An event rental firm needs a humanoid robot on wheels, with two arms and a torso that raises and lowers. On stage it plays a handpan with mallets; between shows it hands out and carries things. It travels by van several times a week, is set up by crews who are not engineers, and gets knocked, leaned on and grabbed. The firm's own workshop must be able to change damaged covers and joints. It works indoors, in the dry, among people. This is a middle-priced machine: cost counts, but less than days lost on hire.

The maker assembles robots and has ordinary machining, sheet-metal, printing and electronics shops, with suppliers for castings, mouldings, forgings, extrusions, rubber, springs, gears and standard parts.

| Need | Target or limit |
|---|---|
| Volume | 400 a year |
| Load | 6 kg in each hand at full reach, centred 50 mm beyond the tool face |
| Reach, shoulder to tool face | at least 550 mm |
| Height adjustment | at least 250 mm |
| Handpan | 540 mm across, rim 835 mm above the floor, centre 640 mm ahead of the robot's middle |
| Playing | 2 strokes a second |
| Tool face | ISO 9409-1-31.5-4-M5 |
| Doorway | 750 mm |
| Height in the van | at most 1,550 mm |
| Mass | at most 95 kg |
| Speed, empty | at least 0.8 m/s |
| Floors | ramps of 1:12, sills of 10 mm |
| Supply and running time | 48 V, 6 h |
| Battery change | 5 minutes |
| Emergency stop | no single fault defeats it; the arms don't drop |

---

## Playing is light work, carrying is not

A mallet weighs grams, so the 6 kg load sizes the arms. I make the upper arm 284 mm, the forearm 290 and the hand 63, which puts the tool face 637 mm from the shoulder and the load's centre at 687. The load alone asks 6 × 9.81 × 0.687 = 40 N m of the shoulder, 24 of the elbow and 6.7 of the wrist. The arm's own weight adds an estimated 19 N m at the shoulder and 5 at the elbow.

## Staying upright with 12 kg out in front

The doorway keeps the base narrow, at 498 mm, and it is 585 long. Swivelling castors would cost footprint: a 100 mm wheel with 30 mm of trail sweeps 80 mm round its pivot, so its contact point could come about 60 mm further in. Omni wheels don't swivel, so the front pair stands 267 mm ahead of the middle. The 9.5 kg battery lies at the rear as a counterweight.

With both loads straight ahead, the centre of mass is an estimated 125 mm forward. That leaves 98 × 9.81 × 0.142 = 137 N m against tipping. People also lean on it, and 137 N m is 108 N at the shoulders with the lift up, 1.27 m above the floor. A base 525 mm long, with the front wheels 60 mm further back, would keep only 79 N m, or 62 N. With the shoulders swung forward as well, an estimated 83 N m would remain, and stopping the arms can take 30 of it. The controller therefore limits load against reach. Pushes from every side must show whether the base must widen too, and whether the rear wheels must go further back. Pushed from in front, the empty robot rocks back on its rockers' pivots, an estimated 68 mm behind its centre of mass, at 86 × 9.81 × 0.068 = 57 N m, or 45 N at the raised shoulders. A leaning person pushes harder, so the pivots must move back, as far as the drive wheels' grip allows.

Six wheels on a rigid frame would lift the drive wheels off at a sill. Each drive wheel instead shares a rocker with a rear wheel. The pivot is 46 mm from the drive axle and 94 from the rear one, so the drive wheel carries two thirds of the rocker's load. Two 170 mm hub motors give 2 × 15 / 0.085 = 353 N at peak. A loaded robot on a 1:12 ramp needs 80 N, plus 29 to accelerate at 0.3 m/s².

## Raising half the robot

Torso, head, arms and loads come to about 46 kg, or 450 N. A toothed belt on a 30 mm pulley would need 6.7 N m just to hold that, so it would want a gearbox, and a broken belt would drop the torso. A 16 × 5 ball screw lets a 1.27 N m servo push about 1,400 N at 90% efficiency, and the motor's brake holds it. Travel is 300 mm.

Two 15 mm rails stand on an extruded aluminium column. Their seats are milled in one set-up, and the left rail lies against a shoulder that sets the line for the other.

## A shoulder that swings

Seven axes an arm would do for carrying. The farthest note, though, lies about 0.90 m from a fixed shoulder, or 0.88 with the lift right down, while the mallet's ball reaches 0.894 m with the arm straight, which leaves next to nothing for a stroke. An eighth axis near the chest swings the shoulder up to 60° forward and brings that note to about 0.71 m, which leaves the elbow bent for the stroke.

## Sixteen joints from three drives

Strain wave reducers have almost no play, but sixteen of them would dominate the price of a mid-priced robot. I use hollow planetary reducers, with an encoder on each output that sees most of their play. Rated torque is motor torque × ratio × 0.75:

- the four upper axes: 0.5 × 160 × 0.75 = 60 N m
- elbow and forearm twist: 0.25 × 160 × 0.75 = 30 N m
- the two wrist axes: 0.1 × 100 × 0.75 = 7.5 N m

Each module is a turned aluminium housing with motor, reducer, crossed roller bearing, brake and drive board. Radial screws hold it in its link. In the two larger sizes, radial dowels carry the torque.

## A wrist with no room for its own motor

The last axis fills the wrist barrel, so the motor of the axis before it sits 77 mm up the forearm. At the 10 N m peak, the pull on an 18.5 mm radius is 541 N. A 5 mm pitch belt good for 18 N/mm would have to be 30 mm wide, and the cover has 14.7 mm of depth. Three steel spur gears of module 1, 10 mm wide, fit. Their root stress is about 2.9 × 541 × 2 / 10 = 314 MPa, against roughly 520 allowed in the idler, which bends both ways. Pressure on the tooth flanks is the tighter limit, an estimated 980 MPa at peak against about 1,000, so wear must be tested.

The price is play: 0.06 mm in each mesh, or about 2 mm at the mallet's ball.

## Castings, skins and cut stock

Most arm links are hollow, with two sockets at right angles. Milling them from solid would waste most of the metal, and die casting tools are hard to justify at 400 robots a year. They are investment cast in A356, then bored and drilled.

Covers are moulded: PP for the skirt, battery door and base cover, which take the kicks, and mostly PC-ABS elsewhere. Thermoformed covers would need bosses glued in, and a replacement must fit without fettling. Mould cost is spread over few pieces here; that is the price of quick repair. Chassis and brackets are laser-cut steel, and the torso frame is sawn, cut or milled aluminium.

## One cable down each arm, and a stop that holds

Power and CAN run from board to board through 6.4 mm tubes in the joints. Only two short loops show at each wrist.

The stop button has two channels. Each can cut the motor supply by itself, through its own contactor, and spring-applied brakes then hold the arms. A shoulder brake slips at 0.5 × 160 = 80 N m, about 126 N at the tool face of a stretched arm, plus any weight to be lifted, so a trapped person can push an empty arm away by its hand. At the elbow that takes 80 / 0.284 = 282 N, and a loaded arm may not yield at all, so each arm needs a brake release for a helper who bears its weight.

## Building it, and repairing it between hires

Joint modules are built and tested first. Then come chassis and wheels, column and lift, base covers, torso, head, and each arm from the shoulder outward.

To change most of the arm's joints, the workshop slides any bright band aside, undoes the radial screws, pulls the dowels and unplugs the board. The battery slides into a blind-mate dock behind a door: four screws for the door and two for the battery. The visor pulls off its magnets. The base cover and the slot liner below it are closed rings, fitted from above before the torso, so neither can be changed without taking the torso off. Both must be split.

## Check against the brief

- **Volume, 400 a year:** processes chosen for it; not costed.
- **Load:** missed in part. On paper the joints carry 6 kg at full reach, but the shoulder needs an estimated 59.3 of its 60 N m, the elbow 29 of its 30 and the wrist 6.7 of its 7.5 before the hand's own weight, so heat must be tested. The base allows 6 kg in each hand with the shoulders square, 3 kg with them swung forward, and less to the side or behind. With 6 kg swung forward, the base would keep only 83 N m, or 65 N at the raised shoulders, so the limit there is 3 kg; will that, and less to the side or behind, do for the buyer?
- **Reach:** met, 637 mm.
- **Height adjustment:** met, 300 mm.
- **Handpan:** met for reach. Wrist play and touch are to be tested.
- **Playing:** to be tested. A stroke turns no joint more than about 9°, and the slowest arm joint does 90°/s.
- **Tool face:** met, four M5 threads on a 31.5 mm circle round a 20 mm recess.
- **Doorway:** met, about 640 mm over the hanging arms. Unless the lift is well up, the elbows must bend to keep the mallets off the base.
- **Height in the van:** met, 1,386 mm with the lift down.
- **Mass:** met on paper. The first budget was 78 kg; the groups add up to 52.3 + 10.5 + 1.2 + 2 × 11 = 86 kg, still to be weighed.
- **Speed:** met, 1.0 m/s empty. With a load the controller allows 0.5.
- **Floors:** to be tested. The rockers are laid out for 1:12 and 12 mm. At a 12 mm sill the drive wheels need a friction of tan 30.8° = 0.60 to climb, an estimated 0.56 to push the front pair up, and 0.69 to draw the rear pair up when they already stand on the floor beyond a narrow sill, so a loaded robot crosses only on dry floors that grip, with the load drawn in.
- **Supply and running time:** 48 V met; 6 h to be tested. 48 × 20 = 960 Wh allows an average of 160 W. The arms' released brakes take 60 of that and the computer up to 60, before motors and drives, so brakes must close at rest or the battery must grow.
- **Battery change:** to be tested, six screws.
- **Emergency stop:** missed in part. Two channels and brakes are provided, but a loaded arm that pins a person can't be freed by hand; the fault tests are still to be done. Each arm joint has only one brake, and so has the lift: if it fails, its load can drop, so a second brake or a catch must be designed.
- **Van, crews and knocks:** not shown. Lashing points aren't in the model yet, and the rockers' pivots must move back for people who lean on it; ride, set-up and knocks are to be tested.

One more limit: bending the last wrist axis shortens the other's travel to one side. From 45° of bend, nothing is left on that side.

Next steps, which all hold up the release of the model that follows; it has nothing yet to free the arms' brakes by hand:

1. Push the base from every side, loaded and empty.
2. Work out how the arms' brakes are released by hand without weakening the stop: what lifts one arm's brakes while its motors stay dead, and where the helper works it. Design the second brake or catch along with it.
3. Ask the buyer about the 3 kg limit, and about side and rear loads.

design.py (build123d, millimetres) builds the pieces and their assembly, and ends with product, the parts list, where each made piece names the folder of its shop programs. Its other words: bodies: what moves as one, the first standing still; joins: how the copies of a body hold; joints: a tree, each at 0 in the pose drawn; stops: copies that meet at the end of a range; couples: gears, screws, belts and cables; rolls: how it runs on the floor; cables: drawn only; order: each copy with the way it comes from, and how far; show: about six seconds of the product at work; along: threaded on before the wire is fixed; beside: lies by the product; yearly: how many are made in a year; spec: the ratings, loads, sizes and flows of such a product; drives: what moves each axis; tools: tool points with their payload. Part 1 of 6:

FILE: design.py
"""Wheeled service robot with a lifting torso, two eight-axis arms and a mallet on each wrist."""

import math
from collections import defaultdict, namedtuple
from functools import cache

from build123d import *


X, Y, Z = Vector(1, 0, 0), Vector(0, 1, 0), Vector(0, 0, 1)
FRONT, BACK = -1, 1
LEFT, RIGHT = 1, -1  # the robot's own sides
FAR = 700  # past every piece

# ---- Axes
SHOULDER_Z = 1108
SWING_X = 58  # A1 from the middle
SWING_SEAM = 48  # A1's seam under the shoulder's height
PITCH_SEAM = 124  # A2's seam from A1
SHOULDER = 202  # A3 from A1
ROLL_SEAM = 27  # A3's seam in front of A2
ARM_OFFSET = 10  # the upper arm hangs outside A3
TWIST_SEAM = 145  # A4's seam under A3
UPPER_ARM = 284
ELBOW_SEAM = 26  # A5's seam outside the upper arm's middle
FOREARM_OFFSET = 12  # the forearm hangs inside the upper arm
TURN_SEAM = 141  # A6's seam under A5
FOREARM = 290
GEAR_SPAN = 77  # A7's motor above the wrist
FORK_HALF = 31
FLEX_SEAM = 24  # A8's seam from the wrist's middle
HAND = 63  # wrist to tool flange, which lies inside the cone
LOAD_CENTRE = 50  # of the rated load, beyond the flange
NECK_Y, NOD_Z = 6, 1277
LIFT_RANGE = (-140, 160)
POSE = {RIGHT: (-3, 6, 27, -5, 110, -5, 38, -21), LEFT: (49, 51, 60, -19, 31, -54, 26, -49)}
RANGES = ((-20, 60), (-170, 170), (-15, 150), (-150, 150), (0, 135), (-150, 150), (-90, 90), (-60, 60))  # a flexed hand shortens A7's travel to one side
PAN_RANGE, NOD_RANGE = (-90, 90), (-20, 25)

# ---- Fits and seams
SEAM = 0.5  # between two links
SLIDE = 0.04  # play of a spigot
BOND = 0.04  # glue line in a round seat
GRIP = 0.02  # interference of a press fit; half of it under a ball bearing
LEAD = 0.5  # lead-in chamfer
PANEL_GAP = 0.4  # chest and back meet in a seam down each flank
CLEAR = {2: 2.4, 2.5: 2.9, 3: 3.4, 4: 4.5, 5: 5.5, 6: 6.6}
PITCH = {2: 0.4, 2.5: 0.45, 3: 0.5, 4: 0.7, 5: 0.8, 6: 1, 8: 1.25, 10: 1.5, 12: 1.75}
SUNK_HEAD = 2.24  # ISO 10642 head over its thread
LENGTHS = (4, 5, 6, 8, 10, 12, 16, 20, 25, 30, 35)  # of stock screws and dowels
PILOT = 2.3  # for 2.9 screws that cut their own thread

# ---- Skin
WALL, THIN_WALL, SKIRT_WALL, BACK_WALL = 3, 2.2, 3.3, 3.6
PAST = 2  # a half body runs this far past its parting
# z, half width, front, back, fullness (2 an ellipse, 8 a box with round corners)
SKIRT = [(30, 241, 328, 241, 4.1), (36, 245, 332, 245, 4.1), (60, 246, 333, 246, 4.1), (195, 249, 336, 249, 4.1)]
BASE_COVER = [(218, 248, 334, 248, 4.1), (236, 246, 331, 245, 4.1), (255, 236, 319, 232, 4.2), (272, 212, 296, 204, 4.4), (294, 163, 226, 165, 5),
              (320, 130, 158, 140, 6), (365, 119, 148, 127, 7), (415, 115, 145, 123, 8), (462, 113, 143, 121, 8)]
NECK = [(1158, 142, 88, 104, 2), (1169, 122, 82, 93, 2), (1189, 88, 68, 75, 2), (1204, 58, 58, 61, 2), (1222, 46, 50, 52, 2), (1238, 44, 46, 46, 2), (1262, 43, 44, 44, 2), (1292, 42, 42.5, 42.5, 2)]
NECK_FLOOR, NECK_RIM = 1247, ((-44, 1254), (56, 1290))  # y, z
# z, half width, front, back, fullness, y of the seam
HEAD = [(1240, 38, 72, 40, 2.5, -50), (1260, 56, 84, 56, 2.5, -48), (1285, 72, 93, 68, 2.5, -44), (1341, 89, 103, 84, 2.4, -38), (1388, 96, 108, 97, 2.4, -30),
        (1424, 97, 109, 103, 2.4, -18), (1470, 90, 98, 95, 2.3, -3), (1503, 69, 72, 74, 2.2, 4), (1520, 39, 38, 46, 2.1, 5), (1526, 12, 8, 18, 2, 5)]
# z, half width; in front and at the back: depth, the shield's edge (x, depth), the flank's edge (x, depth)
TORSO = [(520, 120, 149, 50, 146, 114, 112, 122, 50, 120, 115, 96), (654, 125, 160, 74, 154, 118, 112, 133, 72, 130, 119, 97),
         (758, 139, 165, 90, 156, 129, 104, 145, 86, 139, 128, 95), (863, 149, 166, 103, 151, 139, 90, 153, 98, 146, 137, 90),
         (948, 154, 163, 108, 142, 143, 70, 155, 104, 148, 142, 78), (1000, 154, 157, 98, 140, 143, 60, 153, 98, 146, 144, 66),
         (1062, 155, 131, 85, 119, 146, 51, 146, 86, 137, 147, 54), (1119, 161, 107, 76, 98, 152, 42, 134, 76, 123, 153, 44),
         (1150, 171, 93, 70, 85, 160, 30, 120, 70, 109, 161, 32), (1164, 167, 82, 64, 75, 154, 30, 109, 64, 99, 155, 32),
         (1176, 132, 68, 54, 62, 120, 34, 92, 54, 84, 121, 38), (1190, 90, 47, 40, 43, 82, 30, 66, 40, 60, 82, 36), (1197, 66, 32, 30, 29, 60, 21, 46, 30, 42, 60, 26)]
WAIST_Y, WAIST_HALF, WAIST_DEPTH, WAIST_R, WAIST_Z = -11, 104, 124, 42, (310, 822)
# Edges as seen from the front: x, z, corner radius
HEM = [(56, 532, 18), (82, 618, 25), (104, 638, 12), (150, 642)]
NOTCH = [(74, 343, 16), (90, 436, 20), (102, 452, 6), (135, 453)]
POCKET = [(200, 1156), (65, 1152.5, 34), (65, 1090, 40), (118, 1038, 60), (200, 978)]
HATCH = [(46, 550, 14), (80, 760, 300), (92, 1024, 60)]
CROWN = [(62, 1472, 60), (110, 1419)]  # the crown ends at the head's seam, its widest line
COLLAR_Y, COLLAR = 10, (89, 86)
GRILLE, GRILLE_HOLE, GRILLE_RINGS, GRILLE_PITCH = (99, 986), 2, 5, 4.6
LAMP_Z, LAMP_PITCH, LAMP_D = 1136, 16.5, 3
LAMP_BAR, LAMP_Y, LAMP_LENGTH, LAMP_SCREWS = (76, 8), -85, 13.6, (-1.5 * LAMP_PITCH, 1.5 * LAMP_PITCH)
STOP_Z, BUTTON_Z = 1120, 1062
GLOW = [(42, 548, 12), (68, 654, 300), (84, 758, 300), (98, 863, 200), (102, 935)]
GLOW_WIDTH, GLOW_DEPTH = 4, 1.2
GLOW_LEAD = (GLOW[-1][0] - 0.2, GLOW[-1][1] - 4)
SKIRT_TOP, DECK_Z, COVER_Z = 193, 198, 220  # the lidar looks out between the last two
DECK_BEVEL, DECK_WELL, DECK_WELL_TOP = 14, (236, 284, 50), 238
FLOOR_RIM = 24
SKIRT_FEET = [*[(side * x, y) for x, y in ((226, -60), (226, 40), (90, 226)) for side in (RIGHT, LEFT)], (0, -312)]
SKIRT_HOLE = 5.3  # for M4, with room for the moulding's shrinkage
PORTS, SONARS, PORT_D, PORT_Z = (-18, 18), (-55, 55), 25, 49  # main switch and charge socket, and the sensors that look behind
DOOR, DOOR_SCREWS = [(120, 68, 3), (121.5, SKIRT_TOP + 2)], [(side * 95, z) for z in (95, 170) for side in (RIGHT, LEFT)]  # the battery's
COVER_SEAM, COVER_SEAM_Z, COLLAR_SCREW, COLLAR_STUD = (0.8, 0.6), 335, (0, 410), 8  # the seam's width and depth; y and z of the screw beside it
STRAP, STRAP_Z, STRAP_SCREWS = (43, 12, 3), (770, 960), (-25, 10)  # a strap ties chest and back; its rear screw comes with the seam
WAIST_SCREWS = [(side * 70, z) for z in (324, 806) for side in (RIGHT, LEFT)]
WAIST_BOSS = 9
CHEST_STUDS = [(side * x, z, length) for x, z, length in ((125, 1002, 30), (40, 1154, 25)) for side in (RIGHT, LEFT)]
SPEAKER_X, SPEAKER_Y, SPEAKER_EARS, SPEAKER_EAR_Z = 84, -108, (-14, 14), 1016
HATCH_TOP, HATCH_LOW, BACK_LUG = (50, 1008), (68, 790), (74, 976)
LUG_Y = 134  # where the back shell's lugs bear
STOP_SEAT, BUTTON_SEAT = 126, 143
LINER = 2.5
LINER_WINDOW = [(-94, 1068, 24), (-44, 1068), (-30, 1053, 8), (30, 1053, 8), (44, 1068), (54, 1068, 6), (54, 1148.5, 6), (-94, 1148.5, 24)]
LINER_SCREW, LINER_TAB = (102, 1027), 45
HEAD_WALL, CHIN_Z, NAPE = 2.5, 1245, (75, 1290)
TEMPLE_Y, TEMPLE_Z, TEMPLE_LAMP = (-12, 18), 1438, (5, 92)  # the lamp's height and its inner face
HEAD_STUDS, HEAD_STUD = [(-36, 1416), (36, 1416), (0, 1320)], 125
MAGNET, MAGNET_BOSS, STUD_HEAD = (6, 3), 10.5, (7.5, 4)  # the visor's bosses go over the studs' screw heads
NECK_PCD, NECK_HOLE, NECK_CABLE = 44, 34, (0, 34)
POSTS = [(side * x, y) for x, y in ((78, -296), (208, -109), (208, 90)) for side in (RIGHT, LEFT)]
POST, POST_PLUG = 40, (9.4, 262, 266)  # the plug over each post's screw: diameter, z from, to

# ---- Joint modules. Each stands on its seam, with the output above it.
Roller = namedtuple("Roller", "bore outer width pitch")
Motor = namedtuple("Motor", "outer stack length inner gap bore rim")
Gear = namedtuple("Gear", "outer length module face sun")
Brake = namedtuple("Brake", "name outer length torque watts")
Drive = namedtuple("Drive", "name outer land roller neck seal thread gear ratio motor web hub_screw hub_length hub_pcd screw brake board board_pcd board_screw")
# Each reducer fills its housing's bore. Five stepped planets run in a fixed and an output ring; at the joint's peak their roots bear 350 MPa at most.
# Each sun has enough teeth to keep a rim of 1.2 tooth depths or more round the hollow shaft.
# Each brake holds more than its joint's rated torque, and slips under the reducer's peak.
LARGE = Drive("Large", 68, 22, Roller(30, 55, 10, 42), 38, 48, 57, Gear(58, 20, 0.7, 8.5, 25), 160, Motor(60, 10, 19, 43, 0.6, 33, 1.8), 4.5, 4, 25, 20, 3, Brake("Brake", 48, 9, 0.5, 5), 50, 42, 2.5)
MEDIUM = Drive("Medium", 60, 14, Roller(25, 41, 8, 33), 30, 37, 45, Gear(48, 17, 0.5, 7, 32), 160, Motor(50, 8, 16, 35, 0.6, 26, 1.6), 5.5, 3, 25, 17, 3, Brake("Medium brake", 48, 9, 0.22, 3), 50, 42, 2.5)
SMALL = Drive("Small", 44, 34, Roller(20, 36, 8, 28), 25, 32, 40, Gear(38, 11, 0.35, 4, 42), 100, Motor(40, 8, 15.2, 25.5, 0.4, 17, 1.5), 3, 2, 20, 14, 2.5, Brake("Small brake", 41, 6.5, 0.08, 2), 42, 35, 2)
RADIAL = 8.5  # the radial screws and dowels lie this far from the seam
DOWEL, DOWEL_GRIP = 4, 5  # two in each seat of the shoulder and elbow joints carry the torque; how far they stand in the module
NUT_DEPTH, NUT_PITCH, NUT_RELIEF, SEAL_WIDTH, SEAL_GRIP = 6, 0.75, 1.6, 4, 0.25
NUT_NOSE, NOSE_PLAY = 0.5, 0.4  # the nut's nose clamps the roller bearing's outer ring, and its body stays clear of the housing's shoulder
LEDGE, PARTITION, PARTITION_HUB, WINDING_GAP, ROTOR_OVER = 1.5, 2.5, 22, 0.6, 0.5
FLANGE_RIM, FLANGE_WALL, HUB_SHORT = 12, 7, 0.3
WRIST_FLANGE, WRIST_FLANGE_TOP, WRIST_PCD, WRIST_RECESS, WRIST_DOWEL = 34, 7.5, 26, 18.6, (3, 8)
BALL = (12, 18, 4)  # bearing 6701
BALL_LIP, BALL_SHOULDER, BALL_RELIEF, BALL_PLAY = 0.8, 13.6, 16, 0.02
# The front bearing is bonded in and locates the rotor. The rear one slides in its seat, on a wave spring that takes up the stack's scatter.
# Their seals keep the reducer's grease out of the motor and off the brake.
WAVE_SPRING, WAVE_FREE, SPRING_SHIM = (15.2, 17.6, 0.2, 1), 1.9, (14, 17.8, 0.2)  # bore, outside, sheet, and the spring's fitted height
SPRING_ROOM = WAVE_SPRING[3] + SPRING_SHIM[2]
SHAFT_BORE, SUN_BORE, SUN_ROOM, CARRIER_THREAD = 8.6, 11, 0.5, 6.5
CARRIER_BORE = 10  # an anvil reaches the rotor shaft's end through it
CABLE_TUBE = (6.4, 8)
ENCODER_ROOM, ENCODER_TOP, ENCODER_HUB, BOARD = 4.5, 3, 1.3, 1.6
SHIELD_FLANGE, SHIELD_GRIP, LEAD_HOLE, BOARD_HOLE, ENCODER_RINGS = 1.5, 0.08, 3, 7, (24, 30)
MOTOR_LEAD = 2.5
TRUNNION_BEARING, TRUNNION_SHOULDER = (17, 26, 5), 19  # bearing 6803
# A7's module turns the wrist through three spur gears in a line, 1:1. The backlash is that of each mesh; the root's round begins so far under the pitch circle.
GEAR_MODULE, GEAR_TEETH, GEAR_FACE, PRESSURE_ANGLE, BACKLASH, ROOT_ROUND = 1, 37, 10, 20, 0.06, 0.85
IDLER_TEETH, IDLER_Z = GEAR_SPAN // GEAR_MODULE - GEAR_TEETH, GEAR_SPAN / 2
GEAR_GAP, GEAR_RECESS = 1.5 * SEAM, 28  # between the gears and the fork; round the screws of the module's gear
GEAR_GRIP, GEAR_KEY = 0.03, (5, 3)  # the wrist's gear is pressed on, over a key DIN 6885: its width, and its depth in the trunnion
IDLER_FOOT, IDLER_THREAD = (22, 1.5), (5, 10)  # the stud's foot stands in a seat of the fork; a screw from inside the fork draws it tight
IDLER_FLANGE, IDLER_PLAY = (28, 1.1), 0.05  # two bearings F6803 lie back to back, and their flanges hold the idler between them
IDLER_CLIP, IDLER_GROOVE, IDLER_HEAD = (10, 20, 1.2, 8.5), 1.3, (14, 2.3)  # DIN 6799: groove, outside, thickness and mouth

# ---- Arm links
TUBE_D, KNUCKLE_D, KNUCKLE_TOP = 76, 79, 39
BARREL_D, BARREL_END, YOKE_SWEEP = 80, 65, 57.5
YOKE_FRONT, PAD_DEPTH, PAD_ROUND = 43, 18, 13  # the pad is a cover of its own, with a seam
PAD = [(-48, -46, 32), (55, -46, 28), (55, 40, 39), (-48, 40, 39)]
PAD_SCREWS = [(46, 10), (-25, -38)]  # they are driven from behind, past the shoulder's barrel
SADDLE = [(-70, -60), (0, -41), (0, -34), (90, -34), (90, 70), (-70, 70)]
# z, half width, front, back, fullness, x of the middle
YOKE = [(-144.75, 46, 46, 46, 2, 10), (-138, 48.5, 48.5, 48.5, 2, 10), (-100, 49.5, 52, 50, 2.1, 10), (-48, 51, 58, 52, 2.5, 8), (-28, 51, 59, 52, 2.6, 7)]
UPPER = [(-40, 45, 37, 37, 5), (0, 46, 38, 38, 4.6), (60, 45.5, 43, 43, 2.3), (118, 45.5, 45.5, 45.5, 2), (138.75, 45.5, 45.5, 45.5, 2)]
UPPER_D, CUP_D, CUP_TOP, LAND, DOWEL_LAND = 91, 88, -54, 12, 9
ELBOW_D, ELBOW_END, ELBOW_GAP, ELBOW_PLUG, FOREARM_D = 70, -57, 1.5, 16, 68
ELBOW_VENTS = (24, 6, 2.5)  # round the plug in the elbow's end: their circle, number and size
ELBOW_SCOOP = (2.2, -66, 5)  # on the forearm's outer side, under the upper arm's ear: depth, lower end and run-out
FORK = [(-26, 29, 33, 33, 5), (40, 31, 33, 33, 5), (75, 32, 33, 33, 3.6), (105, 33, 34, 34, 2.5), (130, 34, 34, 34, 2), (148.75, 34, 34, 34, 2)]
FORK_GAP, FORK_NOTCH, EAR_R, BULGE_R, FORK_SCREWS = 26, 51.5, 23, 27, [(9.5, 29), (9.5, 47)]
FORK_WINDOW, FORK_WINDOW_DEPTH, IDLER_ACCESS = [(-13, 100.5, 2), (-4, 100.5, 2), (-4, 110.5, 2), (-13, 109, 2)], 14, 12
TOOL_SOCKET = (6, 10, -42)
WRIST_LID, LID_RISE, COVER_WALL, COVER_FLOOR = 11, 11, 1.8, 2.8  # the cover is deep enough for plugs and leads, and reaches past the motor over the fork's window
LID_OUTLET = (4.5, 18)  # a lead leaves by each flank: this far off the fork, and above the wrist
# The mouths of the plugs on A7's board, which look outward: angle and radius. The board is turned so that the bus comes from above.
WRIST_PLUGS, WRIST_CLOCK = {"bus in": (30, 16.2), "tool": (120, 17.5), "next joint": (180, 17.5)}, -90
GEAR_COVER, GEAR_COVER_SCREWS = 16.5, [(18.5, 18), (-17.5, 59)]  # on the forearm's back, with its screws beside the meshes
WRIST_D, WRIST_END = 50, -46
CUP_WALL, WRIST_OUTLET, WRIST_OUTLET_X = 2.2, 6, -40.5
PLATE_X, PLATE_R, FOOT, FOOT_Z, TOOL_D = (25, 35.5), 24, 5, -57, 62
TOOL_PCD, TOOL_REGISTER, TOOL_PILOT, TOOL_RECESS, TOOL_DOWEL = 31.5, 40, 20, 6, (5, 12)  # ISO 9409-1-31.5-4-M5
ADAPTER, ADAPTER_ROOM = (46, 8), 6  # the cone goes over it and its screw heads
CONE_LENGTH, CONE_TIP, CONE_SCREW, CONE_RIM = 74, 30, 10, 5
CONE_GROOVES, CONE_GROOVE = (20, 26), (0.9, 0.6)  # from the tip; width and depth
MALLET, MALLET_ROD, MALLET_BALL, MALLET_GRIP = 263, 8, 25, 45
BAND, BAND_SHEET, BAND_KEY, BAND_GAP, BAND_GRIP, BAND_SEAM = 6.5, 0.5, 3, 0.4, 0.08, 22.5
WIRE_WAY, ELBOW_WAY, SLEEVE = 9, (39, 8, 31), (7, 9.2, 20)

# ---- Chassis
CHASSIS, CHASSIS_Y, CHASSIS_R, CHASSIS_Z = (468, 556), -42.5, 90, (70, 80)
CHASSIS_CORNER, CHASSIS_WING = ((48, 34), (0, 140)), 102  # the front corners follow the skirt; the wings outside the drive wheels end at this y
WHEEL_D, WHEEL_X, WHEEL_Y, WHEEL_ROOM, AXLE_D, AXLE_FLATS, AXLE_END = 170, (148, 198), 20, 4, 14, 12, 18
# Omni wheels don't swivel, so they can be large and still stand at the skirt's very ends.
OMNI_D, OMNI_ROLLERS, OMNI_SLEEVE, OMNI_BOLT = 100, (8, 17), (20, 40), (10, 55)  # rollers in each of its two rows, and their diameter
FRONT_WHEEL, REAR_WHEEL_Y = (104, -267), 160
# Each rocker carries a drive wheel and a rear wheel, so that all six wheels stay down on a ramp of 1:12 or a sill of 12.
# Its pivot lies low and near the drive wheel, which so takes two thirds of its load and keeps that under drive and brake.
ROCKER_X, PIVOT, ROCKER_RANGE, ROCKER_NOSE, ROCKER_HEEL, ROCKER_BOSS = (130, 142), (66, 50), (-4.5, 7), -24, 144, 16
PIVOT_D, PIVOT_THREAD, SHOULDER_LENGTH, PIVOT_WASHER, BUSH = 16, (12, 18), 40, (13, 24, 2.5), (18, 17, 24, 1)  # a bush's seat, length, flange and its thickness
PIVOT_BLOCK, AXLE_BLOCK, BLOCK_BOLTS = (37.6, 45, 35), (30, 45, 35), (-15, 15)  # both are sawn from one bar, and hang under the chassis
BATTERY, BATTERY_EARS, EAR = (232, 165, 110), (-60, 60), 3  # it lies at the rear, against the load in the hands
# Its plug runs into a floating dock beside the column: x and z, the dock's body, the plug and its length, the bracket's face and height
DOCK, DOCK_BODY, DOCK_PLUG, DOCK_Y, DOCK_HEIGHT, DOCK_SCREWS = (-96, 158), (20, 28), (15, 23, 12), 54, 52, (-19, 19)
GUARD_Y, GUARD_WIDTH, GUARD_FOOT, GUARD_BOLTS, GUARD_SHEET = 104, 44, 22, (-14, 14), 2
LIDAR, LIDAR_Y, LIDAR_HOLES, LIDAR_SHEET = (70, 38), -268, 44, 2
POWER_BOARD, POWER_BOARD_AT, POWER_HOLES, POWER_STUD = (110, 70), (5, 142), (100, 60), 10  # y and z, on the left gusset
# The middle of each plug on the power board
PLUGS = {"battery": (-25, 12), "contactors": (-4.5, 12), "servo drive": (22, 23), "arms": (22, 8), "converter": (23, -6), "charger": (6, -19), "trunk signals": (-30, 30),
         "precharge": (-10, 22), "safety relay": (-30, -30), "lidar": (-46, 20), "lower limit": (-46, 12), "upper limit": (-46, 4), "main switch": (-48, -5), "battery wake": (-48, -13)}
Unit = namedtuple("Unit", "size at")
SERVO_BOX, CONVERTER, SAFETY_RELAY = Unit((80, 48, 90), (58, -112)), Unit((80, 48, 40), (-58, -112)), Unit((96, 45, 24), (0, -214))
CONTACTORS = [Unit((24, 36, 50), (x, -166)) for x in (-28, 28)]
# A cliff sensor stands in each corner of the lidar's slot, under its beam, and looks out and down over the skirt: x, y and its turn from straight ahead
CLIFF_SENSOR, CLIFF_SCREWS, CLIFF_LEAD = (30, 16, 10), (-10, 10), 5
CLIFF_SENSORS = [(side * x, y, side * turn) for x, y, turn in ((165, -280, 36), (162, 202, 150)) for side in (RIGHT, LEFT)]
CHASSIS_HOLE, CHASSIS_WAY = (114, -68), (16, 20)
PORT_Y, PORT_PLATE, PORT_SHEET, PORT_BOLTS, SWITCH_HOLE, SOCKET_HOLE = 234, (140, 35, 24), 2, [(-37, 219), (37, 219)], 20.2, 16.2

# ---- Lift and torso frame
COLUMN_X, COLUMN_Y, COLUMN_TOP, COLUMN_WALL, COLUMN_BACK, COLUMN_LIP = 64, (-16, 64), 820, 10, 5, 27
COLUMN_BOLTS = [(side * 59, y) for side in (RIGHT, LEFT) for y in (-8, 24, 56)]
GUSSET_Y, GUSSET_TOP, GUSSET_FOOT, GUSSET_SHEET, GUSSET_BOLTS, GUSSET_FEET = (-76, 64), 186, 26, 3, [(8, 170), (40, 170), (24, 120)], (-64, -14, 36)
RAIL_X, RAIL_Z, RAIL, RAIL_PITCH, RAIL_HEIGHT, BLOCK, BLOCK_Z, BLOCK_HOLES = 36, (330, 810), 15, 60, 28, (34, 61.4), (505, 615), 26
RAIL_DATUM, RAIL_PLAY = 1.5, 0.3  # the left rail lies against a milled shoulder, the right one is set from it
SCREW_Y, SCREW_Z, SCREW_D, SCREW_LEAD, JOURNAL, DRIVE_END = 26, (385, 755), 16, 5, (12, 36), (10, 15)
THRUST_BEARING, TOP_BEARING = (12, 32, 10), (10, 26, 8)  # 6201 and 6000
SHELF, SHELF_BOLTS, SHELF_DOWEL, SHIM, MOTOR_SHELF = (107.4, 60, 12), (-18, 18), (5, 20), (6, 12, 0.25), 292
LIFT_MOTOR, LIFT_PILOT, LIFT_PCD, LIFT_SHAFT, COUPLING = (60, 150), 50, 70, (14, 30), (30, 36, 4)  # 60 mm servo flange
SHAFT_KEYS, KEY_LENGTH = {LIFT_SHAFT[0]: (5, 3), DRIVE_END[0]: (3, 1.8)}, 10  # DIN 6885: width, and depth in the shaft
NUT_BLOCK, NUT_Z, NUT_BODY, NUT_FLANGE, NUT_PCD, NUT_BOLTS = (50, 30), 545, (28, 40), (48, 40, 10), 38, (28, 14)
BUFFERS, BUFFER = [(-17, 1.5), (17, 1.5)], (10, 20)
SENSOR_Z, SENSOR, SENSOR_PITCH, SENSOR_GAP = (408, 732), (8, 50), 1, 1.2  # IEC 60947-5-2, M8 x 1
SPINE, SPINE_LOW, SPINE_SKIM, ACCESS = (120, 40, 5), 470, 0.5, {4: 9, 6: 11}  # a box, for the arms' twist; the holes that its screws are driven through
BEAM_Y, BEAM, RIB = 40, 25, 4
RIB_OUTLINE = [(88, 968, 6), (133, 992, 6), (133, 1010, 4), (113, 1010, 2), (113, 1027, 4), (88, 1046), (88, 1059.75, 4), (14, 1059.75, 8), (14, 1148.5, 6), (47, 1148.5, 3), (47, 1160.5, 3)]
BEAM_BOLTS, NECK_BLOCK, NECK_BLOCK_Z, NECK_BOLTS, CABLE_HOLE = (-11, 11), (50, 12), 1148.5, (-12, 12), 12
KNEE, KNEE_BOLTS, KNEE_SCREWS = (20, 65), (980, 1010), (-24, 24)
COMPUTER, COMPUTER_Z, COMPUTER_EARS = (100, 45, 130), 790, (80, 144)
JUNCTION, JUNCTION_STUD, RIB_WAY = Unit((70, 36, 14), (0, 990)), 15, (9, 977)
TRUNK_D, TRUNK_CLIP, COLUMN_CLIP, SPINE_CLIP = 12, (10, 1.2, 14, 19), (30, 545, 15), (-70, 600, 20)  # a clip's width, band, screw and end; y, z and standoff of each
BAR, BAR_BOLTS = 12, (0, 48)
PAN_SERVO, PAN_STUD, PAN_HOLES, HORN, HORN_PCD = 54, 25, (42, 50), (28, 6), 20
NOD_SERVO, NOD_HOLES, NOD_SHEET, NOD_WIDTH = (38, 30), [(-9, -4), (-9, 8), (9, 8)], 5, 35
STEM, STEM_BOLTS = 8, (1345, 1395)
FACE_Y, FACE, FACE_SHEET, CAMERA_BEND, CAMERA_DIP = -68, (92, 1312, 1458), 2.5, 1428, 10
DISPLAY, DISPLAY_Z, CAMERA, CAMERA_SCREWS = (76, 8, 80), 1367, (90, 14, 22), (-22.5, 22.5)
SPEAKER, SPEAKER_Z = (40, 16, 42), 990

HAT = [(-20, 103, 114, 114, 2.3), (0, 100, 109, 109, 2.3), (54, 83, 93, 93, 2.3), (118, 56, 66, 66, 2.4), (131, 46, 56, 56, 2.4), (136, 26, 34, 34, 2.2)]
HAT_AT, HAT_TILT, BRIM, BRIM_CURL, FELT, SWEATBAND = (2, 3, 1453), (-15, 6), (164, 192), 4, 3, 16
CORD, CORD_CHEEK, CORD_TAIL = 2.5, [(100, -22, 1412), (92, -38, 1341), (75, -46, 1285), (46, -52, 1245), (2, -56, 1232)], [(5, -58, 1208), (1.3, -70, 1186), (1.3, -88, 1165)]
PAN_AT, PAN_R, PAN_DOMES, PAN_ROPE, PAN_NOTES, PAN_NOTE_R = (6, -640, 835), 268, (114, 120), 20, 11, 197
PAN_FIRST, PAN_DIMPLE, PAN_DING = 265, (31, 4), (27, 5)
STAND_TOP, STAND_HUB, STAND_TUBE, STAND_TURN = 172, 18, 22, 55


# ======== Sketches and bodies that many pieces use

def outline(plane, points):
    """A closed sketch through (u, v) or (u, v, corner radius)."""
    with BuildSketch() as sketch:
        with BuildLine():
            Polyline(*[p[:2] for p in points], close=True)
        make_face()
        for u, v, radius in (p for p in points if len(p) == 3):
            fillet(sketch.vertices().sort_by_distance((u, v, 0))[0], radius)
    return plane * sketch.sketch


def rectangle(xs, ys, radius=0):
    return [(x, y, radius) if radius else (x, y) for x, y in ((xs[0], ys[0]), (xs[1], ys[0]), (xs[1], ys[1]), (xs[0], ys[1]))]


def about(middle, size):
    return middle - size / 2, middle + size / 2


def both_sides(half):
    """The points of an outline's right half, then their mirror images."""
    return [*half, *[(-p[0], *p[1:]) for p in reversed(half) if p[0]]]


def front_view(y=0):
    return Plane((0, y, 0), x_dir=X, z_dir=-Y)


def side_view(x=0):
    return Plane((x, 0, 0), x_dir=Y, z_dir=X)


def plan(z=0):
    return Plane.XY.offset(z)


def slab(plane, points, depth):
    with BuildPart() as body:
        extrude(outline(plane, points), amount=abs(depth), dir=plane.z_dir * math.copysign(1, depth))
    return body.part


def block(xs, ys, zs):
    return Solid.make_box(*(abs(b - a) for a, b in (xs, ys, zs)), Plane((min(xs), min(ys), min(zs))))


def spun(at, way, points):
    """A round body from (radius, height) points, standing at a place and pointing a way."""
    with BuildPart() as body:
        revolve(outline(Plane.XZ, points), Axis.Z)
    return body.part.moved(Plane(at, z_dir=way).location)


def rod(at, way, d, length, start=0):
    return Solid.make_cylinder(d / 2, length - start, Plane(Vector(at) + Vector(way).normalized() * start, z_dir=way))


def cone(at, way, d, length, draft=1):
    """A pin or boss that widens by its draft as it goes."""
    return Solid.make_cone(d / 2, d / 2 + length * math.tan(math.radians(draft)), length, Plane(at, z_dir=way))


def ring(inner, outer, z0, z1, edge=0):
    """Section of a ring between two diameters, with its outer edges broken."""
    a, b = sorted((z0, z1))
    rim = [(outer / 2 - edge, a), (outer / 2, a + edge), (outer / 2, b - edge), (outer / 2 - edge, b)] if edge else [(outer / 2, a), (outer / 2, b)]
    return outline(Plane.XZ, [(inner / 2, a), *rim, (inner / 2, b)])


def around(d, count, first=0):
    return [(d / 2 * math.cos(math.radians(first + k * 360 / count)), d / 2 * math.sin(math.radians(first + k * 360 / count))) for k in range(count)]


def grid(width, depth):
    return [(u * width / 2, v * depth / 2) for u in (-1, 1) for v in (-1, 1)]


def revolved(points, holes=()):
    """A turned piece from its (radius, height) points, and its drilled holes."""
    with BuildPart() as part:
        revolve(outline(Plane.XZ, points), Axis.Z)
        if holes:
            add(drilled(holes), mode=Mode.SUBTRACT)
    return part.part


def tube_of(inner, outer, z0, z1, edge=0):
    with BuildPart() as part:
        revolve(ring(inner, outer, z0, z1, edge), Axis.Z)
    return part.part


# A drilled hole: depth of the full diameter, the thread if it is tapped, the countersink's diameter, the pitch of a fine thread.
Bore = namedtuple("Bore", "at way d depth thread sink reamed fine", defaults=(0, 0, False, 0))


def tapped(at, way, size, depth):
    return Bore(Vector(at), Vector(way), size - PITCH[size], depth + 2 * PITCH[size], (size, depth))


def tapped_through(at, way, size, depth, fine=0):
    return Bore(Vector(at), Vector(way), size - (fine or PITCH[size]), depth, (size, depth), fine=fine)


def reamed(at, way, d, depth):
    return Bore(Vector(at), Vector(way), d, depth, reamed=True)


def gripping(at, way, d, depth):
    """A dowel's hole in the piece that keeps it, cut with an undersize reamer."""
    return reamed(at, way, d - GRIP, depth)


def passing(at, way, size, depth, sunk=None):
    """A clearance hole; with sunk, countersunk for a head that lies so far under the surface."""
    return Bore(Vector(at), Vector(way), CLEAR[size], depth, 0, 0 if sunk is None else size * SUNK_HEAD + 2 * sunk)


def drilled(holes):
    """What drill, tap and countersink take away."""
    bodies = []
    for hole in holes:
        r = hole.d / 2
        mouth = [(r, -1)]
        if hole.thread:
            size, depth = hole.thread
            mouth = [(size / 2, -1), (size / 2, depth), *([(r, depth)] if depth < hole.depth else [])]
        elif hole.sink:
            mouth = [(hole.sink / 2 + 1, -1), (r, hole.sink / 2 - r)]
        end = [] if hole.thread and hole.thread[1] >= hole.depth else [(r, hole.depth)]
        bodies.append(spun(hole.at, hole.way, [(0, -1), *mouth, *end, (0, hole.depth + r * 0.6)]))
    return bodies


def sunk_in_skin(holes):
    """Countersunk holes as free-form bodies, like the skin that they cut."""
    return [body.transform_geometry(Matrix()) for body in drilled(holes)]


def eased(rows, count):
    """Rows at even steps, on curves that pass through the given ones and never overshoot them."""
    steps = [math.hypot(b[0] - a[0], max(abs(v - u) for u, v in zip(a[1:], b[1:]))) for a, b in zip(rows, rows[1:])]
    rates = [[(v - u) / h for u, v in zip(a, b)] for a, b, h in zip(rows, rows[1:], steps)]
    slopes = [rates[0], *([2 * p * q / (p + q) if p * q > 0 else 0 for p, q in zip(a, b)] for a, b in zip(rates, rates[1:])), rates[-1]]
    out = []
    for i in range(count):
        s, k = i * sum(steps) / (count - 1), 0
        while k < len(steps) - 1 and s > steps[k]:
            s, k = s - steps[k], k + 1
        t, h = s / steps[k], steps[k]
        out.append([(1 + 2 * t) * (1 - t) ** 2 * a + t * (1 - t) ** 2 * h * p + t * t * (3 - 2 * t) * b + t * t * (t - 1) * h * q
                    for a, b, p, q in zip(rows[k], rows[k + 1], slopes[k], slopes[k + 1])])
    return out


def quarter(w, d, n):
    """Control points of a quarter outline from the y axis to the x axis. n: 2 an ellipse, 4 full, 8 a box with round corners."""
    rays = [(math.sin(math.radians(a)), abs(math.cos(math.radians(a)))) for a in range(0, 91, 15)]
    unit = [(s / (s ** n + c ** n) ** (1 / n), c / (s ** n + c ** n) ** (1 / n)) for s, c in rays]
    grow = 3 / (2 + unit[1][1])
    return [(w * u * grow, d * v * grow) for u, v in unit]


def oval(z, w, front, back, n, x=0, y=0):
    right = [*((u, -v) for u, v in quarter(w, front, n)), *quarter(w, back, n)[-2::-1]]
    return [Vector(x + u, y + v, z) for u, v in both_sides(right)]


def lofted(polygons, wall=0, closed=True, ends=(-1, 1)):
    """A smooth solid through sections given by their control points, or the room that it leaves inside a wall.
    An open section is shut by a straight line. ends: how far the room's first and last rows lie above the body's."""
    grid = []
    for c in polygons:
        points = [(c[i - 1] + c[i] * 4 + c[(i + 1) % len(c)]) / 6 for i in range(len(c))]
        grid.append(points if closed else [c[0], *points[1:-1], c[-1]])
    last, count, wires = len(grid) - 1, len(grid[0]), []
    for k, (row, c) in enumerate(zip(grid, polygons)):
        if wall:
            across = [c[(i + 1) % count] - c[i - 1] if closed else c[min(i + 1, count - 1)] - c[max(i - 1, 0)] for i in range(count)]
            normals = [t.cross(b - a).normalized() for t, a, b in zip(across, grid[max(k - 1, 0)], grid[min(k + 1, last)])]
            row = [p - n * wall for p, n in zip(row, normals)]
            if k in (0, last):
                row = [Vector(p.X, p.Y, c[0].Z + ends[k > 0]) for p in row]
        if closed:
            wires.append(Wire([Edge.make_spline(row, periodic=True, parameters=list(range(count + 1)))]))
        else:
            past = (c[0] - c[1]).normalized() * bool(wall), (c[-1] - c[-2]).normalized() * bool(wall)
            row = [Vector(row[0].X, c[0].Y, row[0].Z) + past[0], *row[1:-1], Vector(row[-1].X, c[-1].Y, row[-1].Z) + past[1]]
            curve = Edge.make_spline(row, [c[1] - c[0], c[-1] - c[-2]], parameters=list(range(count)), scale=False)
            wires.append(Wire([curve, Edge.make_line(row[-1], row[0])]))
    return Solid.make_loft(wires)


def half_section(z, points, way, seam=0):
    """Control points from seam to seam, anticlockwise; points run from the middle out to the seam as (x, depth)."""
    right = [*points[:-1], (points[-1][0], -PAST)]
    return [Vector(-way * u, seam + way * v, z) for u, v in [*((-u, v) for u, v in right[:0:-1]), *right]]


def surface(body, at, way):
    """Where a line from a point first meets a body."""
    ahead = lambda p: (p - Vector(at)).dot(Vector(way))
    return min((p for p, _ in body.find_intersection_points(Axis(at, way)) if ahead(p) > 0), key=ahead)


# ======== Shells and covers, injection moulded
# Each has an outer body, the rooms that the mould's core forms, and the marks that its cavity forms.

def well(at, way, d, floor=WALL, wall=2, reach=80, hole=None):
    """A screw's well that stands on a point and opens along a way: its boss, and its hollow with the screw's hole."""
    head, hole = {3: 6.6, 4: 8.4}[d], hole or CLEAR[d]
    widen = reach * math.tan(math.radians(0.75))
    return (cone(at, way, head + 2 * wall, reach, 0.75),
            spun(at, way, [(0, -1), (hole / 2, -1), (hole / 2, floor), (head / 2, floor), (head / 2 + widen, reach), (0, reach)]))


def boss(at, way, outer, hole, depth, reach=70):
    """A boss with a blind hole that ends on a point and runs along a way into the wall."""
    return cone(at, way, outer, reach) - rod(at, way, hole, depth, -1)


def insert_boss(at, way, outer, reach=70):
    """A boss for an M4 insert, cored down to the wall."""
    return cone(at, way, outer, reach) - spun(at, way, [(0, -1), (2.5, -1), (2.5, 7), (2.4, 7), (1.9, reach), (0, reach)])


def wire_of(points):
    return Wire([Edge.make_spline([(points[i - 1] + points[i] * 4 + points[(i + 1) % len(points)]) / 6 for i in range(len(points))], periodic=True, parameters=list(range(len(points) + 1)))])


def stepped(row, *steps):
    """A body with straight flanks on a row's outline; each step is (z, how far inside the outline)."""
    return Solid.make_loft([wire_of(oval(z, row[1] - less, row[2] - less, row[3] - less, row[4])) for z, less in steps], ruled=True)


@cache
def skirt_body(wall=0):
    return lofted([oval(*row) for row in eased(SKIRT, 22)], wall, ends=(wall, 1))


def skirt_wells():
    return [well((x, y, CHASSIS_Z[0]), -Z, 4, reach=45, hole=SKIRT_HOLE) for x, y in SKIRT_FEET]


def doorway(less=0):
    with BuildPart() as way:
        edge = outline(front_view(SKIRT[-1][3] + 5), both_sides(DOOR))
        extrude(offset(edge, -less, kind=Kind.INTERSECTION) if less else edge, amount=25, dir=-Y)
    return way.part


def skirt_rooms():
    floor = SKIRT[0][0]
    opening = stepped(SKIRT[0], (floor - 1, FLOOR_RIM + 0.1), (floor + SKIRT_WALL + 0.5, FLOOR_RIM))
    rim = stepped(SKIRT[0], (floor - 1, SKIRT_WALL + 0.1), (floor + SKIRT_WALL + 0.5, SKIRT_WALL))
    wheels = [rim & slab(plan(floor - 2), rectangle(about(side * x, width), about(y, OMNI_D + 2 * WHEEL_ROOM), 6), SKIRT_WALL + 4)
              for x, y, width in ((*FRONT_WHEEL, OMNI_SLEEVE[1] + WHEEL_ROOM), (ROCKER_X[1] + OMNI_SLEEVE[1] / 2, REAR_WHEEL_Y, 66)) for side in (RIGHT, LEFT)]
    return [skirt_body(SKIRT_WALL).cut(*[b for b, _ in skirt_wells()]), opening, doorway(), *wheels]


def skirt_marks():
    return [hollow for _, hollow in skirt_wells()]


def skirt_holes():
    return [Bore(Vector(x, SKIRT[-1][3] + 1, PORT_Z), -Y, PORT_D, 11) for x in PORTS + SONARS]


def make_skirt():
    with BuildPart() as skirt:
        add(skirt_body())
        split(bisect_by=plan(SKIRT_TOP), keep=Keep.BOTTOM)
        add(skirt_rooms(), mode=Mode.SUBTRACT)
        add(skirt_marks(), mode=Mode.SUBTRACT)
        add(drilled(skirt_holes()), mode=Mode.SUBTRACT)
    return skirt.part


def door_wells():
    return [well((x, CHASSIS_Y + CHASSIS[1] / 2, z), Y, 4, reach=16) for x, z in DOOR_SCREWS]


def door_body():
    return (skirt_body() & doorway(PANEL_GAP)).split(plan(SKIRT_TOP), Keep.BOTTOM)


def door_rooms():
    return [skirt_body(WALL).cut(*[b for b, _ in door_wells()])]


def door_marks():
    return [hollow for _, hollow in door_wells()]


def make_battery_door():
    with BuildPart() as door:
        add(door_body())
        add(door_rooms(), mode=Mode.SUBTRACT)
        add(door_marks(), mode=Mode.SUBTRACT)
    return door.part


def deck_well(less, z0, z1):
    with BuildPart() as body:
        with BuildSketch(plan(z0)):
            with Locations((0, WAIST_Y)):
                RectangleRounded(DECK_WELL[0] - 2 * less, DECK_WELL[1] - 2 * less, DECK_WELL[2] - less)
        extrude(amount=z1 - z0, taper=2)
    return body.part


def deck_body():
    return stepped(SKIRT[-1], (SKIRT_TOP + 0.2, 0.6), (SKIRT_TOP + 2.2, 1), (DECK_Z, DECK_BEVEL)) + deck_well(0, SKIRT_TOP + 1, DECK_WELL_TOP)


def cliff_places():
    """On the deck; each sensor looks along its -y."""
    return [Pos(x, y, DECK_Z) * Rot(0, 0, turn) for x, y, turn in CLIFF_SENSORS]


def deck_rooms():
    sensors = [at * rod((x, 0, 1), -Z, d, WALL + 2) for at in cliff_places() for x, d in ((0, CLIFF_LEAD), *[(x, CLEAR[3]) for x in CLIFF_SCREWS])]
    return [stepped(SKIRT[-1], (SKIRT_TOP - 1, 2), (DECK_Z - WALL, DECK_BEVEL + 1)), deck_well(WALL, SKIRT_TOP + 1, DECK_WELL_TOP + 1),
            *[rod((x, y, SKIRT_TOP), Z, CLEAR[4], 10) for x, y in POSTS], *sensors]


def make_slot_liner():
    with BuildPart() as liner:
        add(deck_body())
        add(deck_rooms(), mode=Mode.SUBTRACT)
    return liner.part


@cache
def cover_body(wall=0):
    return lofted([oval(*row) for row in eased(BASE_COVER, 36)], wall)


def cover_feet():
    """Where the cover's bosses stand: the front pair on the lidar's plate."""
    return [Vector(x, y, DECK_Z + POST + LIDAR_SHEET * (y < LIDAR_Y)) for x, y in POSTS]


def cover_wells():
    return [well(at, Z, 4, reach=42) for at in cover_feet()]


def cover_rooms():
    return [cover_body(WALL).cut(*[b for b, _ in cover_wells()])]

def cover_marks():
    x, z = NOTCH[-1]
    seam = block((-x, x), about(WAIST_Y, COVER_SEAM[0]), (COVER_SEAM_Z, z + 5)) - cover_body(COVER_SEAM[1])
    return [slab(front_view(170), both_sides([*NOTCH, (x, z + 20)]), 340), *seam.solids(), *[hollow for _, hollow in cover_wells()]]


def collar_holes():
    x = surface(cover_body(), (FAR, *COLLAR_SCREW), -X).X
    return [passing((side * x, *COLLAR_SCREW), X * -side, 4, WALL + 1, 0.3) for side in (RIGHT, LEFT)]


def make_base_cover():
    with BuildPart() as cover:
        add(cover_body())
        split(bisect_by=plan(COVER_Z))
        add(cover_rooms(), mode=Mode.SUBTRACT)
        add(cover_marks(), mode=Mode.SUBTRACT)
        add(sunk_in_skin(collar_holes()), mode=Mode.SUBTRACT)
    return cover.part


def waist_body(wall=0):
    """The front half, about the waist's own middle."""
    low, high = WAIST_Z
    half = [(WAIST_HALF - wall, PAST + bool(wall)), (WAIST_HALF - wall - 2.5, wall - WAIST_DEPTH, WAIST_R - wall)]
    return slab(plan(low - 5), both_sides(half), high - low + 10)


def waist_wells():
    return [well((x, WAIST_BOSS - WAIST_DEPTH, z), -Y, 4, reach=15) for x, z in WAIST_SCREWS]


def waist_rooms():
    ends = [slab(side_view(-150), [(5, z + way * 2), (-130, z), (-130, z - way * 9), (5, z - way * 9)], 300) for z, way in zip(WAIST_Z, (1, -1))]
    return [waist_body(WALL).cut(*[b for b, _ in waist_wells()]), *ends]


def waist_marks():
    return [hollow for _, hollow in waist_wells()]


def waist_flank(wall=0):
    """Where the collar's standoff meets it."""
    return surface(waist_body(wall), (FAR, WAIST_Y - COLLAR_SCREW[0], COLLAR_SCREW[1]), -X)


def waist_holes():
    x, y, z = waist_flank()
    return [passing((side * x, y, z), X * -side, 4, WALL + 1) for side in (RIGHT, LEFT)]


def make_waist_cover():
    with BuildPart() as cover:
        add(waist_body())
        split(bisect_by=front_view(-PANEL_GAP / 2))
        add(waist_rooms(), mode=Mode.SUBTRACT)
        add(waist_marks(), mode=Mode.SUBTRACT)
        add(drilled(waist_holes()), mode=Mode.SUBTRACT)
    return cover.part


def facets(w, depth, edge_x, edge_depth, flank_x, flank_depth):
    """Shield, chamfer and flank of a torso section, from the middle to the seam."""
    edge, flank, side = Vector(edge_x, edge_depth), Vector(flank_x, flank_depth), Vector(w - 1.2, 0.4 * flank_depth)
    turn = [edge + (flank - edge) * 0.16, edge + (flank - edge) * 0.8, flank, flank + (side - flank) * 0.45, side]
    return [(0, depth), (edge_x / 2, depth - (depth - edge_depth) * 0.2), (0.88 * edge_x, edge_depth + (depth - edge_depth) * 0.35), (edge_x, edge_depth), *((p.X, p.Y) for p in turn), (w, 0)]


@cache
def torso_body(way, wall=0):
    return lofted([half_section(r[0], facets(r[1], *(r[2:7] if way == FRONT else r[7:12])), way) for r in eased(TORSO, 46)], wall, closed=False)


def drafted(points, way, rise):
    """A cutter from a seam outward; its outline rises on the way, for draft."""
    with BuildPart() as cutter:
        loft([outline(front_view(-way * 10), points), outline(front_view(way * 175), [(p[0], p[1] + rise, *p[2:]) for p in points])], ruled=True)
    return cutter.part


SHELL_WALLS = {FRONT: WALL, BACK: BACK_WALL}


@cache
def strap_plane(side, z):
    """On the face of a strap that looks out; its ends lie on the inside of chest and back."""
    inside = lambda way, rise: surface(torso_body(way, SHELL_WALLS[way]), (side * FAR, sum(STRAP_SCREWS) / 2 + way * STRAP[0] / 2, z + rise * STRAP[1] / 2), X * -side)
    low, high, rear_low, rear_high = [inside(way, rise) for way in (FRONT, BACK) for rise in (-1, 1)]
    along, up = rear_low + rear_high - low - high, high + rear_high - low - rear_low
    return Plane((low + high + rear_low + rear_high) / 4 - X * side * SLIDE, x_dir=along, z_dir=along.cross(up) * side)


def strap_spot(way):
    return Vector(way * (STRAP_SCREWS[1] - STRAP_SCREWS[0]) / 2, 0)


def flank_holes(way):
    planes = [strap_plane(side, z) for side in (RIGHT, LEFT) for z in STRAP_Z]
    return [passing(surface(torso_body(way), p.from_local_coords(strap_spot(way) + Z * 20), -p.z_dir), -p.z_dir, 3, BACK_WALL + 1, 0.4) for p in planes]


def pocket_outline(side):
    return [(side * p[0], *p[1:]) for p in POCKET]


def collar_body(less=0, z0=1161):
    with BuildPart() as body:
        with BuildSketch(plan(z0)):
            with Locations((0, COLLAR_Y)):
                Ellipse(COLLAR[0] - less, COLLAR[1] - less)
        extrude(amount=110)
    return body.part


def torso_edges(way):
    """Hem, shoulder pockets and collar."""
    hem = drafted(both_sides([*HEM, (HEM[-1][0], 500)]), way, -3)
    pockets = [slab(front_view(-way * 5), pocket_outline(side), -way * 180) for side in (RIGHT, LEFT)]
    return [hem, *pockets, collar_body()]


def grille_holes():
    """Rings of holes round a middle one; the chamfer that they lie on is seen at a slant."""
    spots = [(0.8 * u, v) for k in range(GRILLE_RINGS + 1) for u, v in around(2 * k * GRILLE_PITCH, 6 * k or 1, 90)]
    return [(side * (GRILLE[0] + u), GRILLE[1] + v) for side in (RIGHT, LEFT) for u, v in spots]


def lamp_places():
    return [k * LAMP_PITCH for k in range(-2, 3)]


def glow_band(less=0):
    """The light strip's path round the shield, as a body along y."""
    def edge(out):
        return [(x + out, z - out * (k == 0), *[r + out for r in rest]) for k, (x, z, *rest) in enumerate(GLOW)]
    half = GLOW_WIDTH / 2 - less
    outer, inner = edge(half), edge(-half)
    flip = lambda points: [(-p[0], *p[1:]) for p in points]
    return slab(front_view(-120), [*flip(outer)[::-1], *outer, *inner[::-1], *flip(inner)], 60)


def chest_rooms():
    bosses = [insert_boss((x, -BEAM_Y - RIB - length, z), -Y, 8) for x, z, length in CHEST_STUDS]
    bosses += [boss((side * SPEAKER_X + x, SPEAKER_Y, SPEAKER_EAR_Z), -Y, 5.6, PILOT, 12) for side in (RIGHT, LEFT) for x in SPEAKER_EARS]
    bosses += [boss((x, LAMP_Y, LAMP_Z), -Y, 5.6, PILOT, 10) for x in LAMP_SCREWS]
    holes = [rod((x, -90, z), -Y, GRILLE_HOLE, 70) for x, z in grille_holes()] + [rod((x, LAMP_Y, LAMP_Z), -Y, LAMP_D + 0.3, 20) for x in lamp_places()]
    holes.append(rod((GLOW_LEAD[0], -130, GLOW_LEAD[1]), -Y, 3.2, 30))
    return [torso_body(FRONT, WALL).cut(*bosses), *torso_edges(FRONT), *holes]


def chest_marks():
    return [glow_band() - torso_body(FRONT, GLOW_DEPTH)]


def make_chest_shell():
    with BuildPart() as shell:
        add(torso_body(FRONT))
        split(bisect_by=front_view(-PANEL_GAP / 2))
        add(chest_rooms(), mode=Mode.SUBTRACT)
        add(chest_marks(), mode=Mode.SUBTRACT)
        add(sunk_in_skin(flank_holes(FRONT)), mode=Mode.SUBTRACT)
    return shell.part


def make_light_strip():
    with BuildPart() as strip:
        add(glow_band(0.15))
        add(torso_body(FRONT), mode=Mode.INTERSECT)
        add(torso_body(FRONT, GLOW_DEPTH - 0.15), mode=Mode.SUBTRACT)
    return strip.part


def hatch_window(less=0):
    with BuildPart() as window:
        extrude(offset(outline(front_view(175), both_sides(HATCH)), -less) if less else outline(front_view(175), both_sides(HATCH)), amount=70, dir=-Y)
    return window.part


def lug_outlines():
    """Lugs reach from the rim of the hatch's window to the screws under it."""
    (tx, tz), (lx, lz), (bx, bz) = HATCH_TOP, HATCH_LOW, BACK_LUG
    right = [[(tx - 7, tz - 7), (tx + 7, tz - 7), (tx + 7, tz + 14), (tx - 7, tz + 19)], [(lx - 6, lz - 7), (lx + 16, lz - 7), (lx + 16.7, lz + 7), (lx - 6, lz + 7)],
             [(bx - 7, bz - 7), (bx + 17.5, bz - 7), (bx + 15, bz + 7), (bx - 7, bz + 7)]]
    return [[(side * x, z) for x, z in lug] for lug in right for side in (RIGHT, LEFT)]


def lug(points, y0, y1):
    with BuildPart() as body:
        extrude(outline(front_view(y0), points), amount=y1 - y0, dir=Y, taper=-1)
    return body.part


def back_seats():
    """Flat seats for the stop button and the power button: height, seat, diameter, hole."""
    return [(STOP_Z, STOP_SEAT, 32, 22.3), (BUTTON_Z, BUTTON_SEAT, 16, 12.2)]


def back_rooms():
    solid = [lug(points, LUG_Y, 165) for points in lug_outlines()] + [cone((0, y - WALL, z), Y, d + 5, 25) for z, y, d, _ in back_seats()]
    solid += [cone((side * HATCH_LOW[0], LUG_Y - 6, HATCH_LOW[1]), Y, 5.6, 7) for side in (RIGHT, LEFT)]
    holes = [rod((side * x, LUG_Y - 8, z), Y, d, 12) for (x, z), d in ((HATCH_TOP, CLEAR[4]), (BACK_LUG, CLEAR[4]), (HATCH_LOW, PILOT)) for side in (RIGHT, LEFT)]
    holes += [rod((0, y - 5, z), Y, hole, 6) for z, y, _, hole in back_seats()]
    return [torso_body(BACK, BACK_WALL).cut(*solid), *torso_edges(BACK), *holes]


def back_marks():
    window = hatch_window().cut(*[slab(front_view(LUG_Y + WALL), points, 40) for points in lug_outlines()])
    return [window, *[cone((0, y, z), Y, d, 25) for z, y, d, _ in back_seats()]]


def make_back_shell():
    with BuildPart() as shell:
        add(torso_body(BACK))
        split(bisect_by=front_view(PANEL_GAP / 2), keep=Keep.BOTTOM)
        add(back_rooms(), mode=Mode.SUBTRACT)
        add(back_marks(), mode=Mode.SUBTRACT)
        add(sunk_in_skin(flank_holes(BACK)), mode=Mode.SUBTRACT)
    return shell.part


def hatch_wells():
    return [well((side * x, LUG_Y + WALL, z), Y, d, floor=2, wall=1.8, reach=25) for (x, z), d in ((HATCH_TOP, 4), (HATCH_LOW, 3)) for side in (RIGHT, LEFT)]


def hatch_body():
    return torso_body(BACK) & hatch_window(PANEL_GAP)


def hatch_rooms():
    return [torso_body(BACK, WALL).cut(*[b for b, _ in hatch_wells()])]


def hatch_marks():
    return [hollow for _, hollow in hatch_wells()]


def make_back_hatch():
    with BuildPart() as hatch:
        add(hatch_body())
        add(hatch_rooms(), mode=Mode.SUBTRACT)
        add(hatch_marks(), mode=Mode.SUBTRACT)
    return hatch.part


def pocket_body(less):
    with BuildPart() as body:
        extrude(offset(outline(front_view(170), POCKET), -less), amount=340, dir=-Y)
    return body.part


def liner_body():
    """The left pocket's liner with its tab, before the torso's skin trims it."""
    x, z = LINER_SCREW
    face = -BEAM_Y - RIB
    with BuildPart() as body:
        sections = ((x - 5, face - 0.12, 0), (x + LINER_TAB, face + 0.3, 0.7))
        loft([outline(side_view(u), rectangle((face - 2 - grow, back), (z - 5.5 - grow, z + 7 + grow))) for u, back, grow in sections], ruled=True)
        extrude(outline(front_view(), [(x - 6, z - 2.5), (x + 2.3, z - 2.2), (x + 2.3, z + 2.2), (x - 6, z + 2.5)]), amount=60, dir=-Y, mode=Mode.SUBTRACT)
        add(pocket_body(0.15))
    return body.part


def liner_rooms():
    halves = [block((40, 220), (0, way * 190), (950, 1180)) - torso_body(way) for way in (FRONT, BACK)]
    return [pocket_body(LINER), extrude(facing(outline(side_view(60), LINER_WINDOW), X), 52, taper=-1), *halves]


def make_pocket_liner_left():
    with BuildPart() as liner:
        add(liner_body())
        for room in liner_rooms():
            add(room, mode=Mode.SUBTRACT)
    return liner.part


def make_pocket_liner_right():
    return mirror(make_pocket_liner_left(), Plane.YZ)


@cache
def neck_loft(wall=0):
    return lofted([oval(*row, y=NECK_Y) for row in eased(NECK, 22)], wall, ends=(-4, 1))


def neck_body():
    return neck_loft() & collar_body(PANEL_GAP, NECK[0][0] + 2)


def neck_rooms():
    holes = ((0, 0, NECK_HOLE), (*NECK_CABLE, 7), *((x, y, CLEAR[2.5]) for x, y in around(NECK_PCD, 3, 90)))
    return [neck_loft(HEAD_WALL).split(plan(NECK_FLOOR - HEAD_WALL), Keep.BOTTOM), *[rod((x, NECK_Y + y, NECK_FLOOR - 5), Z, d, 6) for x, y, d in holes]]


def neck_marks():
    """The cup that the neck's servos turn in; its rim rises toward the nape."""
    return [cone((0, NECK_Y, NECK_FLOOR), Z, 2 * NECK[-1][1] - 6, 50, 0.6), slab(side_view(-60), [*NECK_RIM, *[(y, NECK[-1][0] + 5) for y, _ in NECK_RIM[::-1]]], 120)]


def make_neck_sleeve():
    with BuildPart() as sleeve:
        add(neck_body())
        add(neck_rooms(), mode=Mode.SUBTRACT)
        add(neck_marks(), mode=Mode.SUBTRACT)
    return sleeve.part


@cache
def head_body(way, wall=0):
    def section(z, w, front, back, n, seam):
        depth = front + seam if way == FRONT else back - seam
        return half_section(z, [(min(u, w - 0.03 * v), v) for u, v in quarter(w, depth, n)], way, seam)
    top = Plane((0, HEAD[-1][5], HEAD[-1][0] - wall - 0.1), z_dir=(0, way * 0.03, 1))
    return lofted([section(*row) for row in eased(HEAD, 30)], wall, closed=False, ends=(-1, -wall)).split(top, Keep.BOTTOM)


def head_side(way):
    """All that lies on one side of the head's seam."""
    seam = [(row[5] + way * 0.1, row[0]) for row in eased(HEAD, 30) if row[0] < HEAD[-2][0]]
    (y0, z0), (y1, z1) = seam[0], seam[-1]
    with BuildPart() as body:
        with BuildSketch(side_view(-140)):
            with BuildLine():
                Spline(*seam)
                Polyline((y1, z1), (y1, 1570), (way * 160, 1570), (way * 160, 1200), (y0, 1200), (y0, z0))
            make_face()
        extrude(amount=280, dir=X)
    return body.part


def temple_slot(start, less=0):
    """At the left temple, open to the seam."""
    half, end = TEMPLE_LAMP[0] / 2 - less, TEMPLE_Y[1] - less
    mouth = half + (end - start) * math.tan(math.radians(0.6))
    return slab(side_view(TEMPLE_LAMP[1] - 2 * (not less)), [(start, TEMPLE_Z - mouth), (end, TEMPLE_Z - half, 2), (end, TEMPLE_Z + half, 2), (start, TEMPLE_Z + mouth)], 12)


def make_temple_lamp_left():
    with BuildPart() as lamp:
        add(temple_slot(TEMPLE_Y[0], 0.1))
        add(head_body(BACK), mode=Mode.INTERSECT)
    return lamp.part


def make_temple_lamp_right():
    return mirror(make_temple_lamp_left(), Plane.YZ)


def skull_rooms():
    y, slot = FACE_Y + HEAD_STUD, temple_slot(TEMPLE_Y[0] - 6)
    return [head_body(BACK, HEAD_WALL).cut(*[insert_boss((x, y, z), Y, 8) for x, z in HEAD_STUDS]), slot, slot.mirror(Plane.YZ)]


def skull_marks():
    return [slab(side_view(-110), [(-70, CHIN_Z - 1), (-48, CHIN_Z), NAPE, (130, NAPE[1] + 2), (130, 1220), (-70, 1220)], 220)]


def make_head_shell():
    with BuildPart() as shell:
        add(head_body(BACK))
        add(head_side(BACK), mode=Mode.INTERSECT)
        add(skull_rooms(), mode=Mode.SUBTRACT)
        add(skull_marks(), mode=Mode.SUBTRACT)
    return shell.part


def brow(above):
    """What lies above or below the line between crown and visor."""
    x, far = CROWN[-1][0], 1560 if above else 1220
    return drafted(both_sides([*CROWN, (x, far)]), FRONT, -4)


def visor_marks():
    return [brow(True)]


def magnet_seats():
    """Where each magnet meets its screw's head."""
    return [Vector(x, FACE_Y - FACE_SHEET - STUD_HEAD[1], z) for x, z in HEAD_STUDS]


def magnet_boss(at, reach=45):
    socket, r, rim = STUD_HEAD[0] / 2, MAGNET[0] / 2 + 0.05, STUD_HEAD[1] - 0.5
    core = [(0, -rim - 1), (socket + 0.1, -rim - 1), (socket, 0), (r + 0.05, 0), (r, MAGNET[1]), (r - 0.5, MAGNET[1]), (r - 0.9, reach), (0, reach)]
    return cone(at + Y * rim, -Y, MAGNET_BOSS, reach, 0.5) - spun(at, -Y, core)
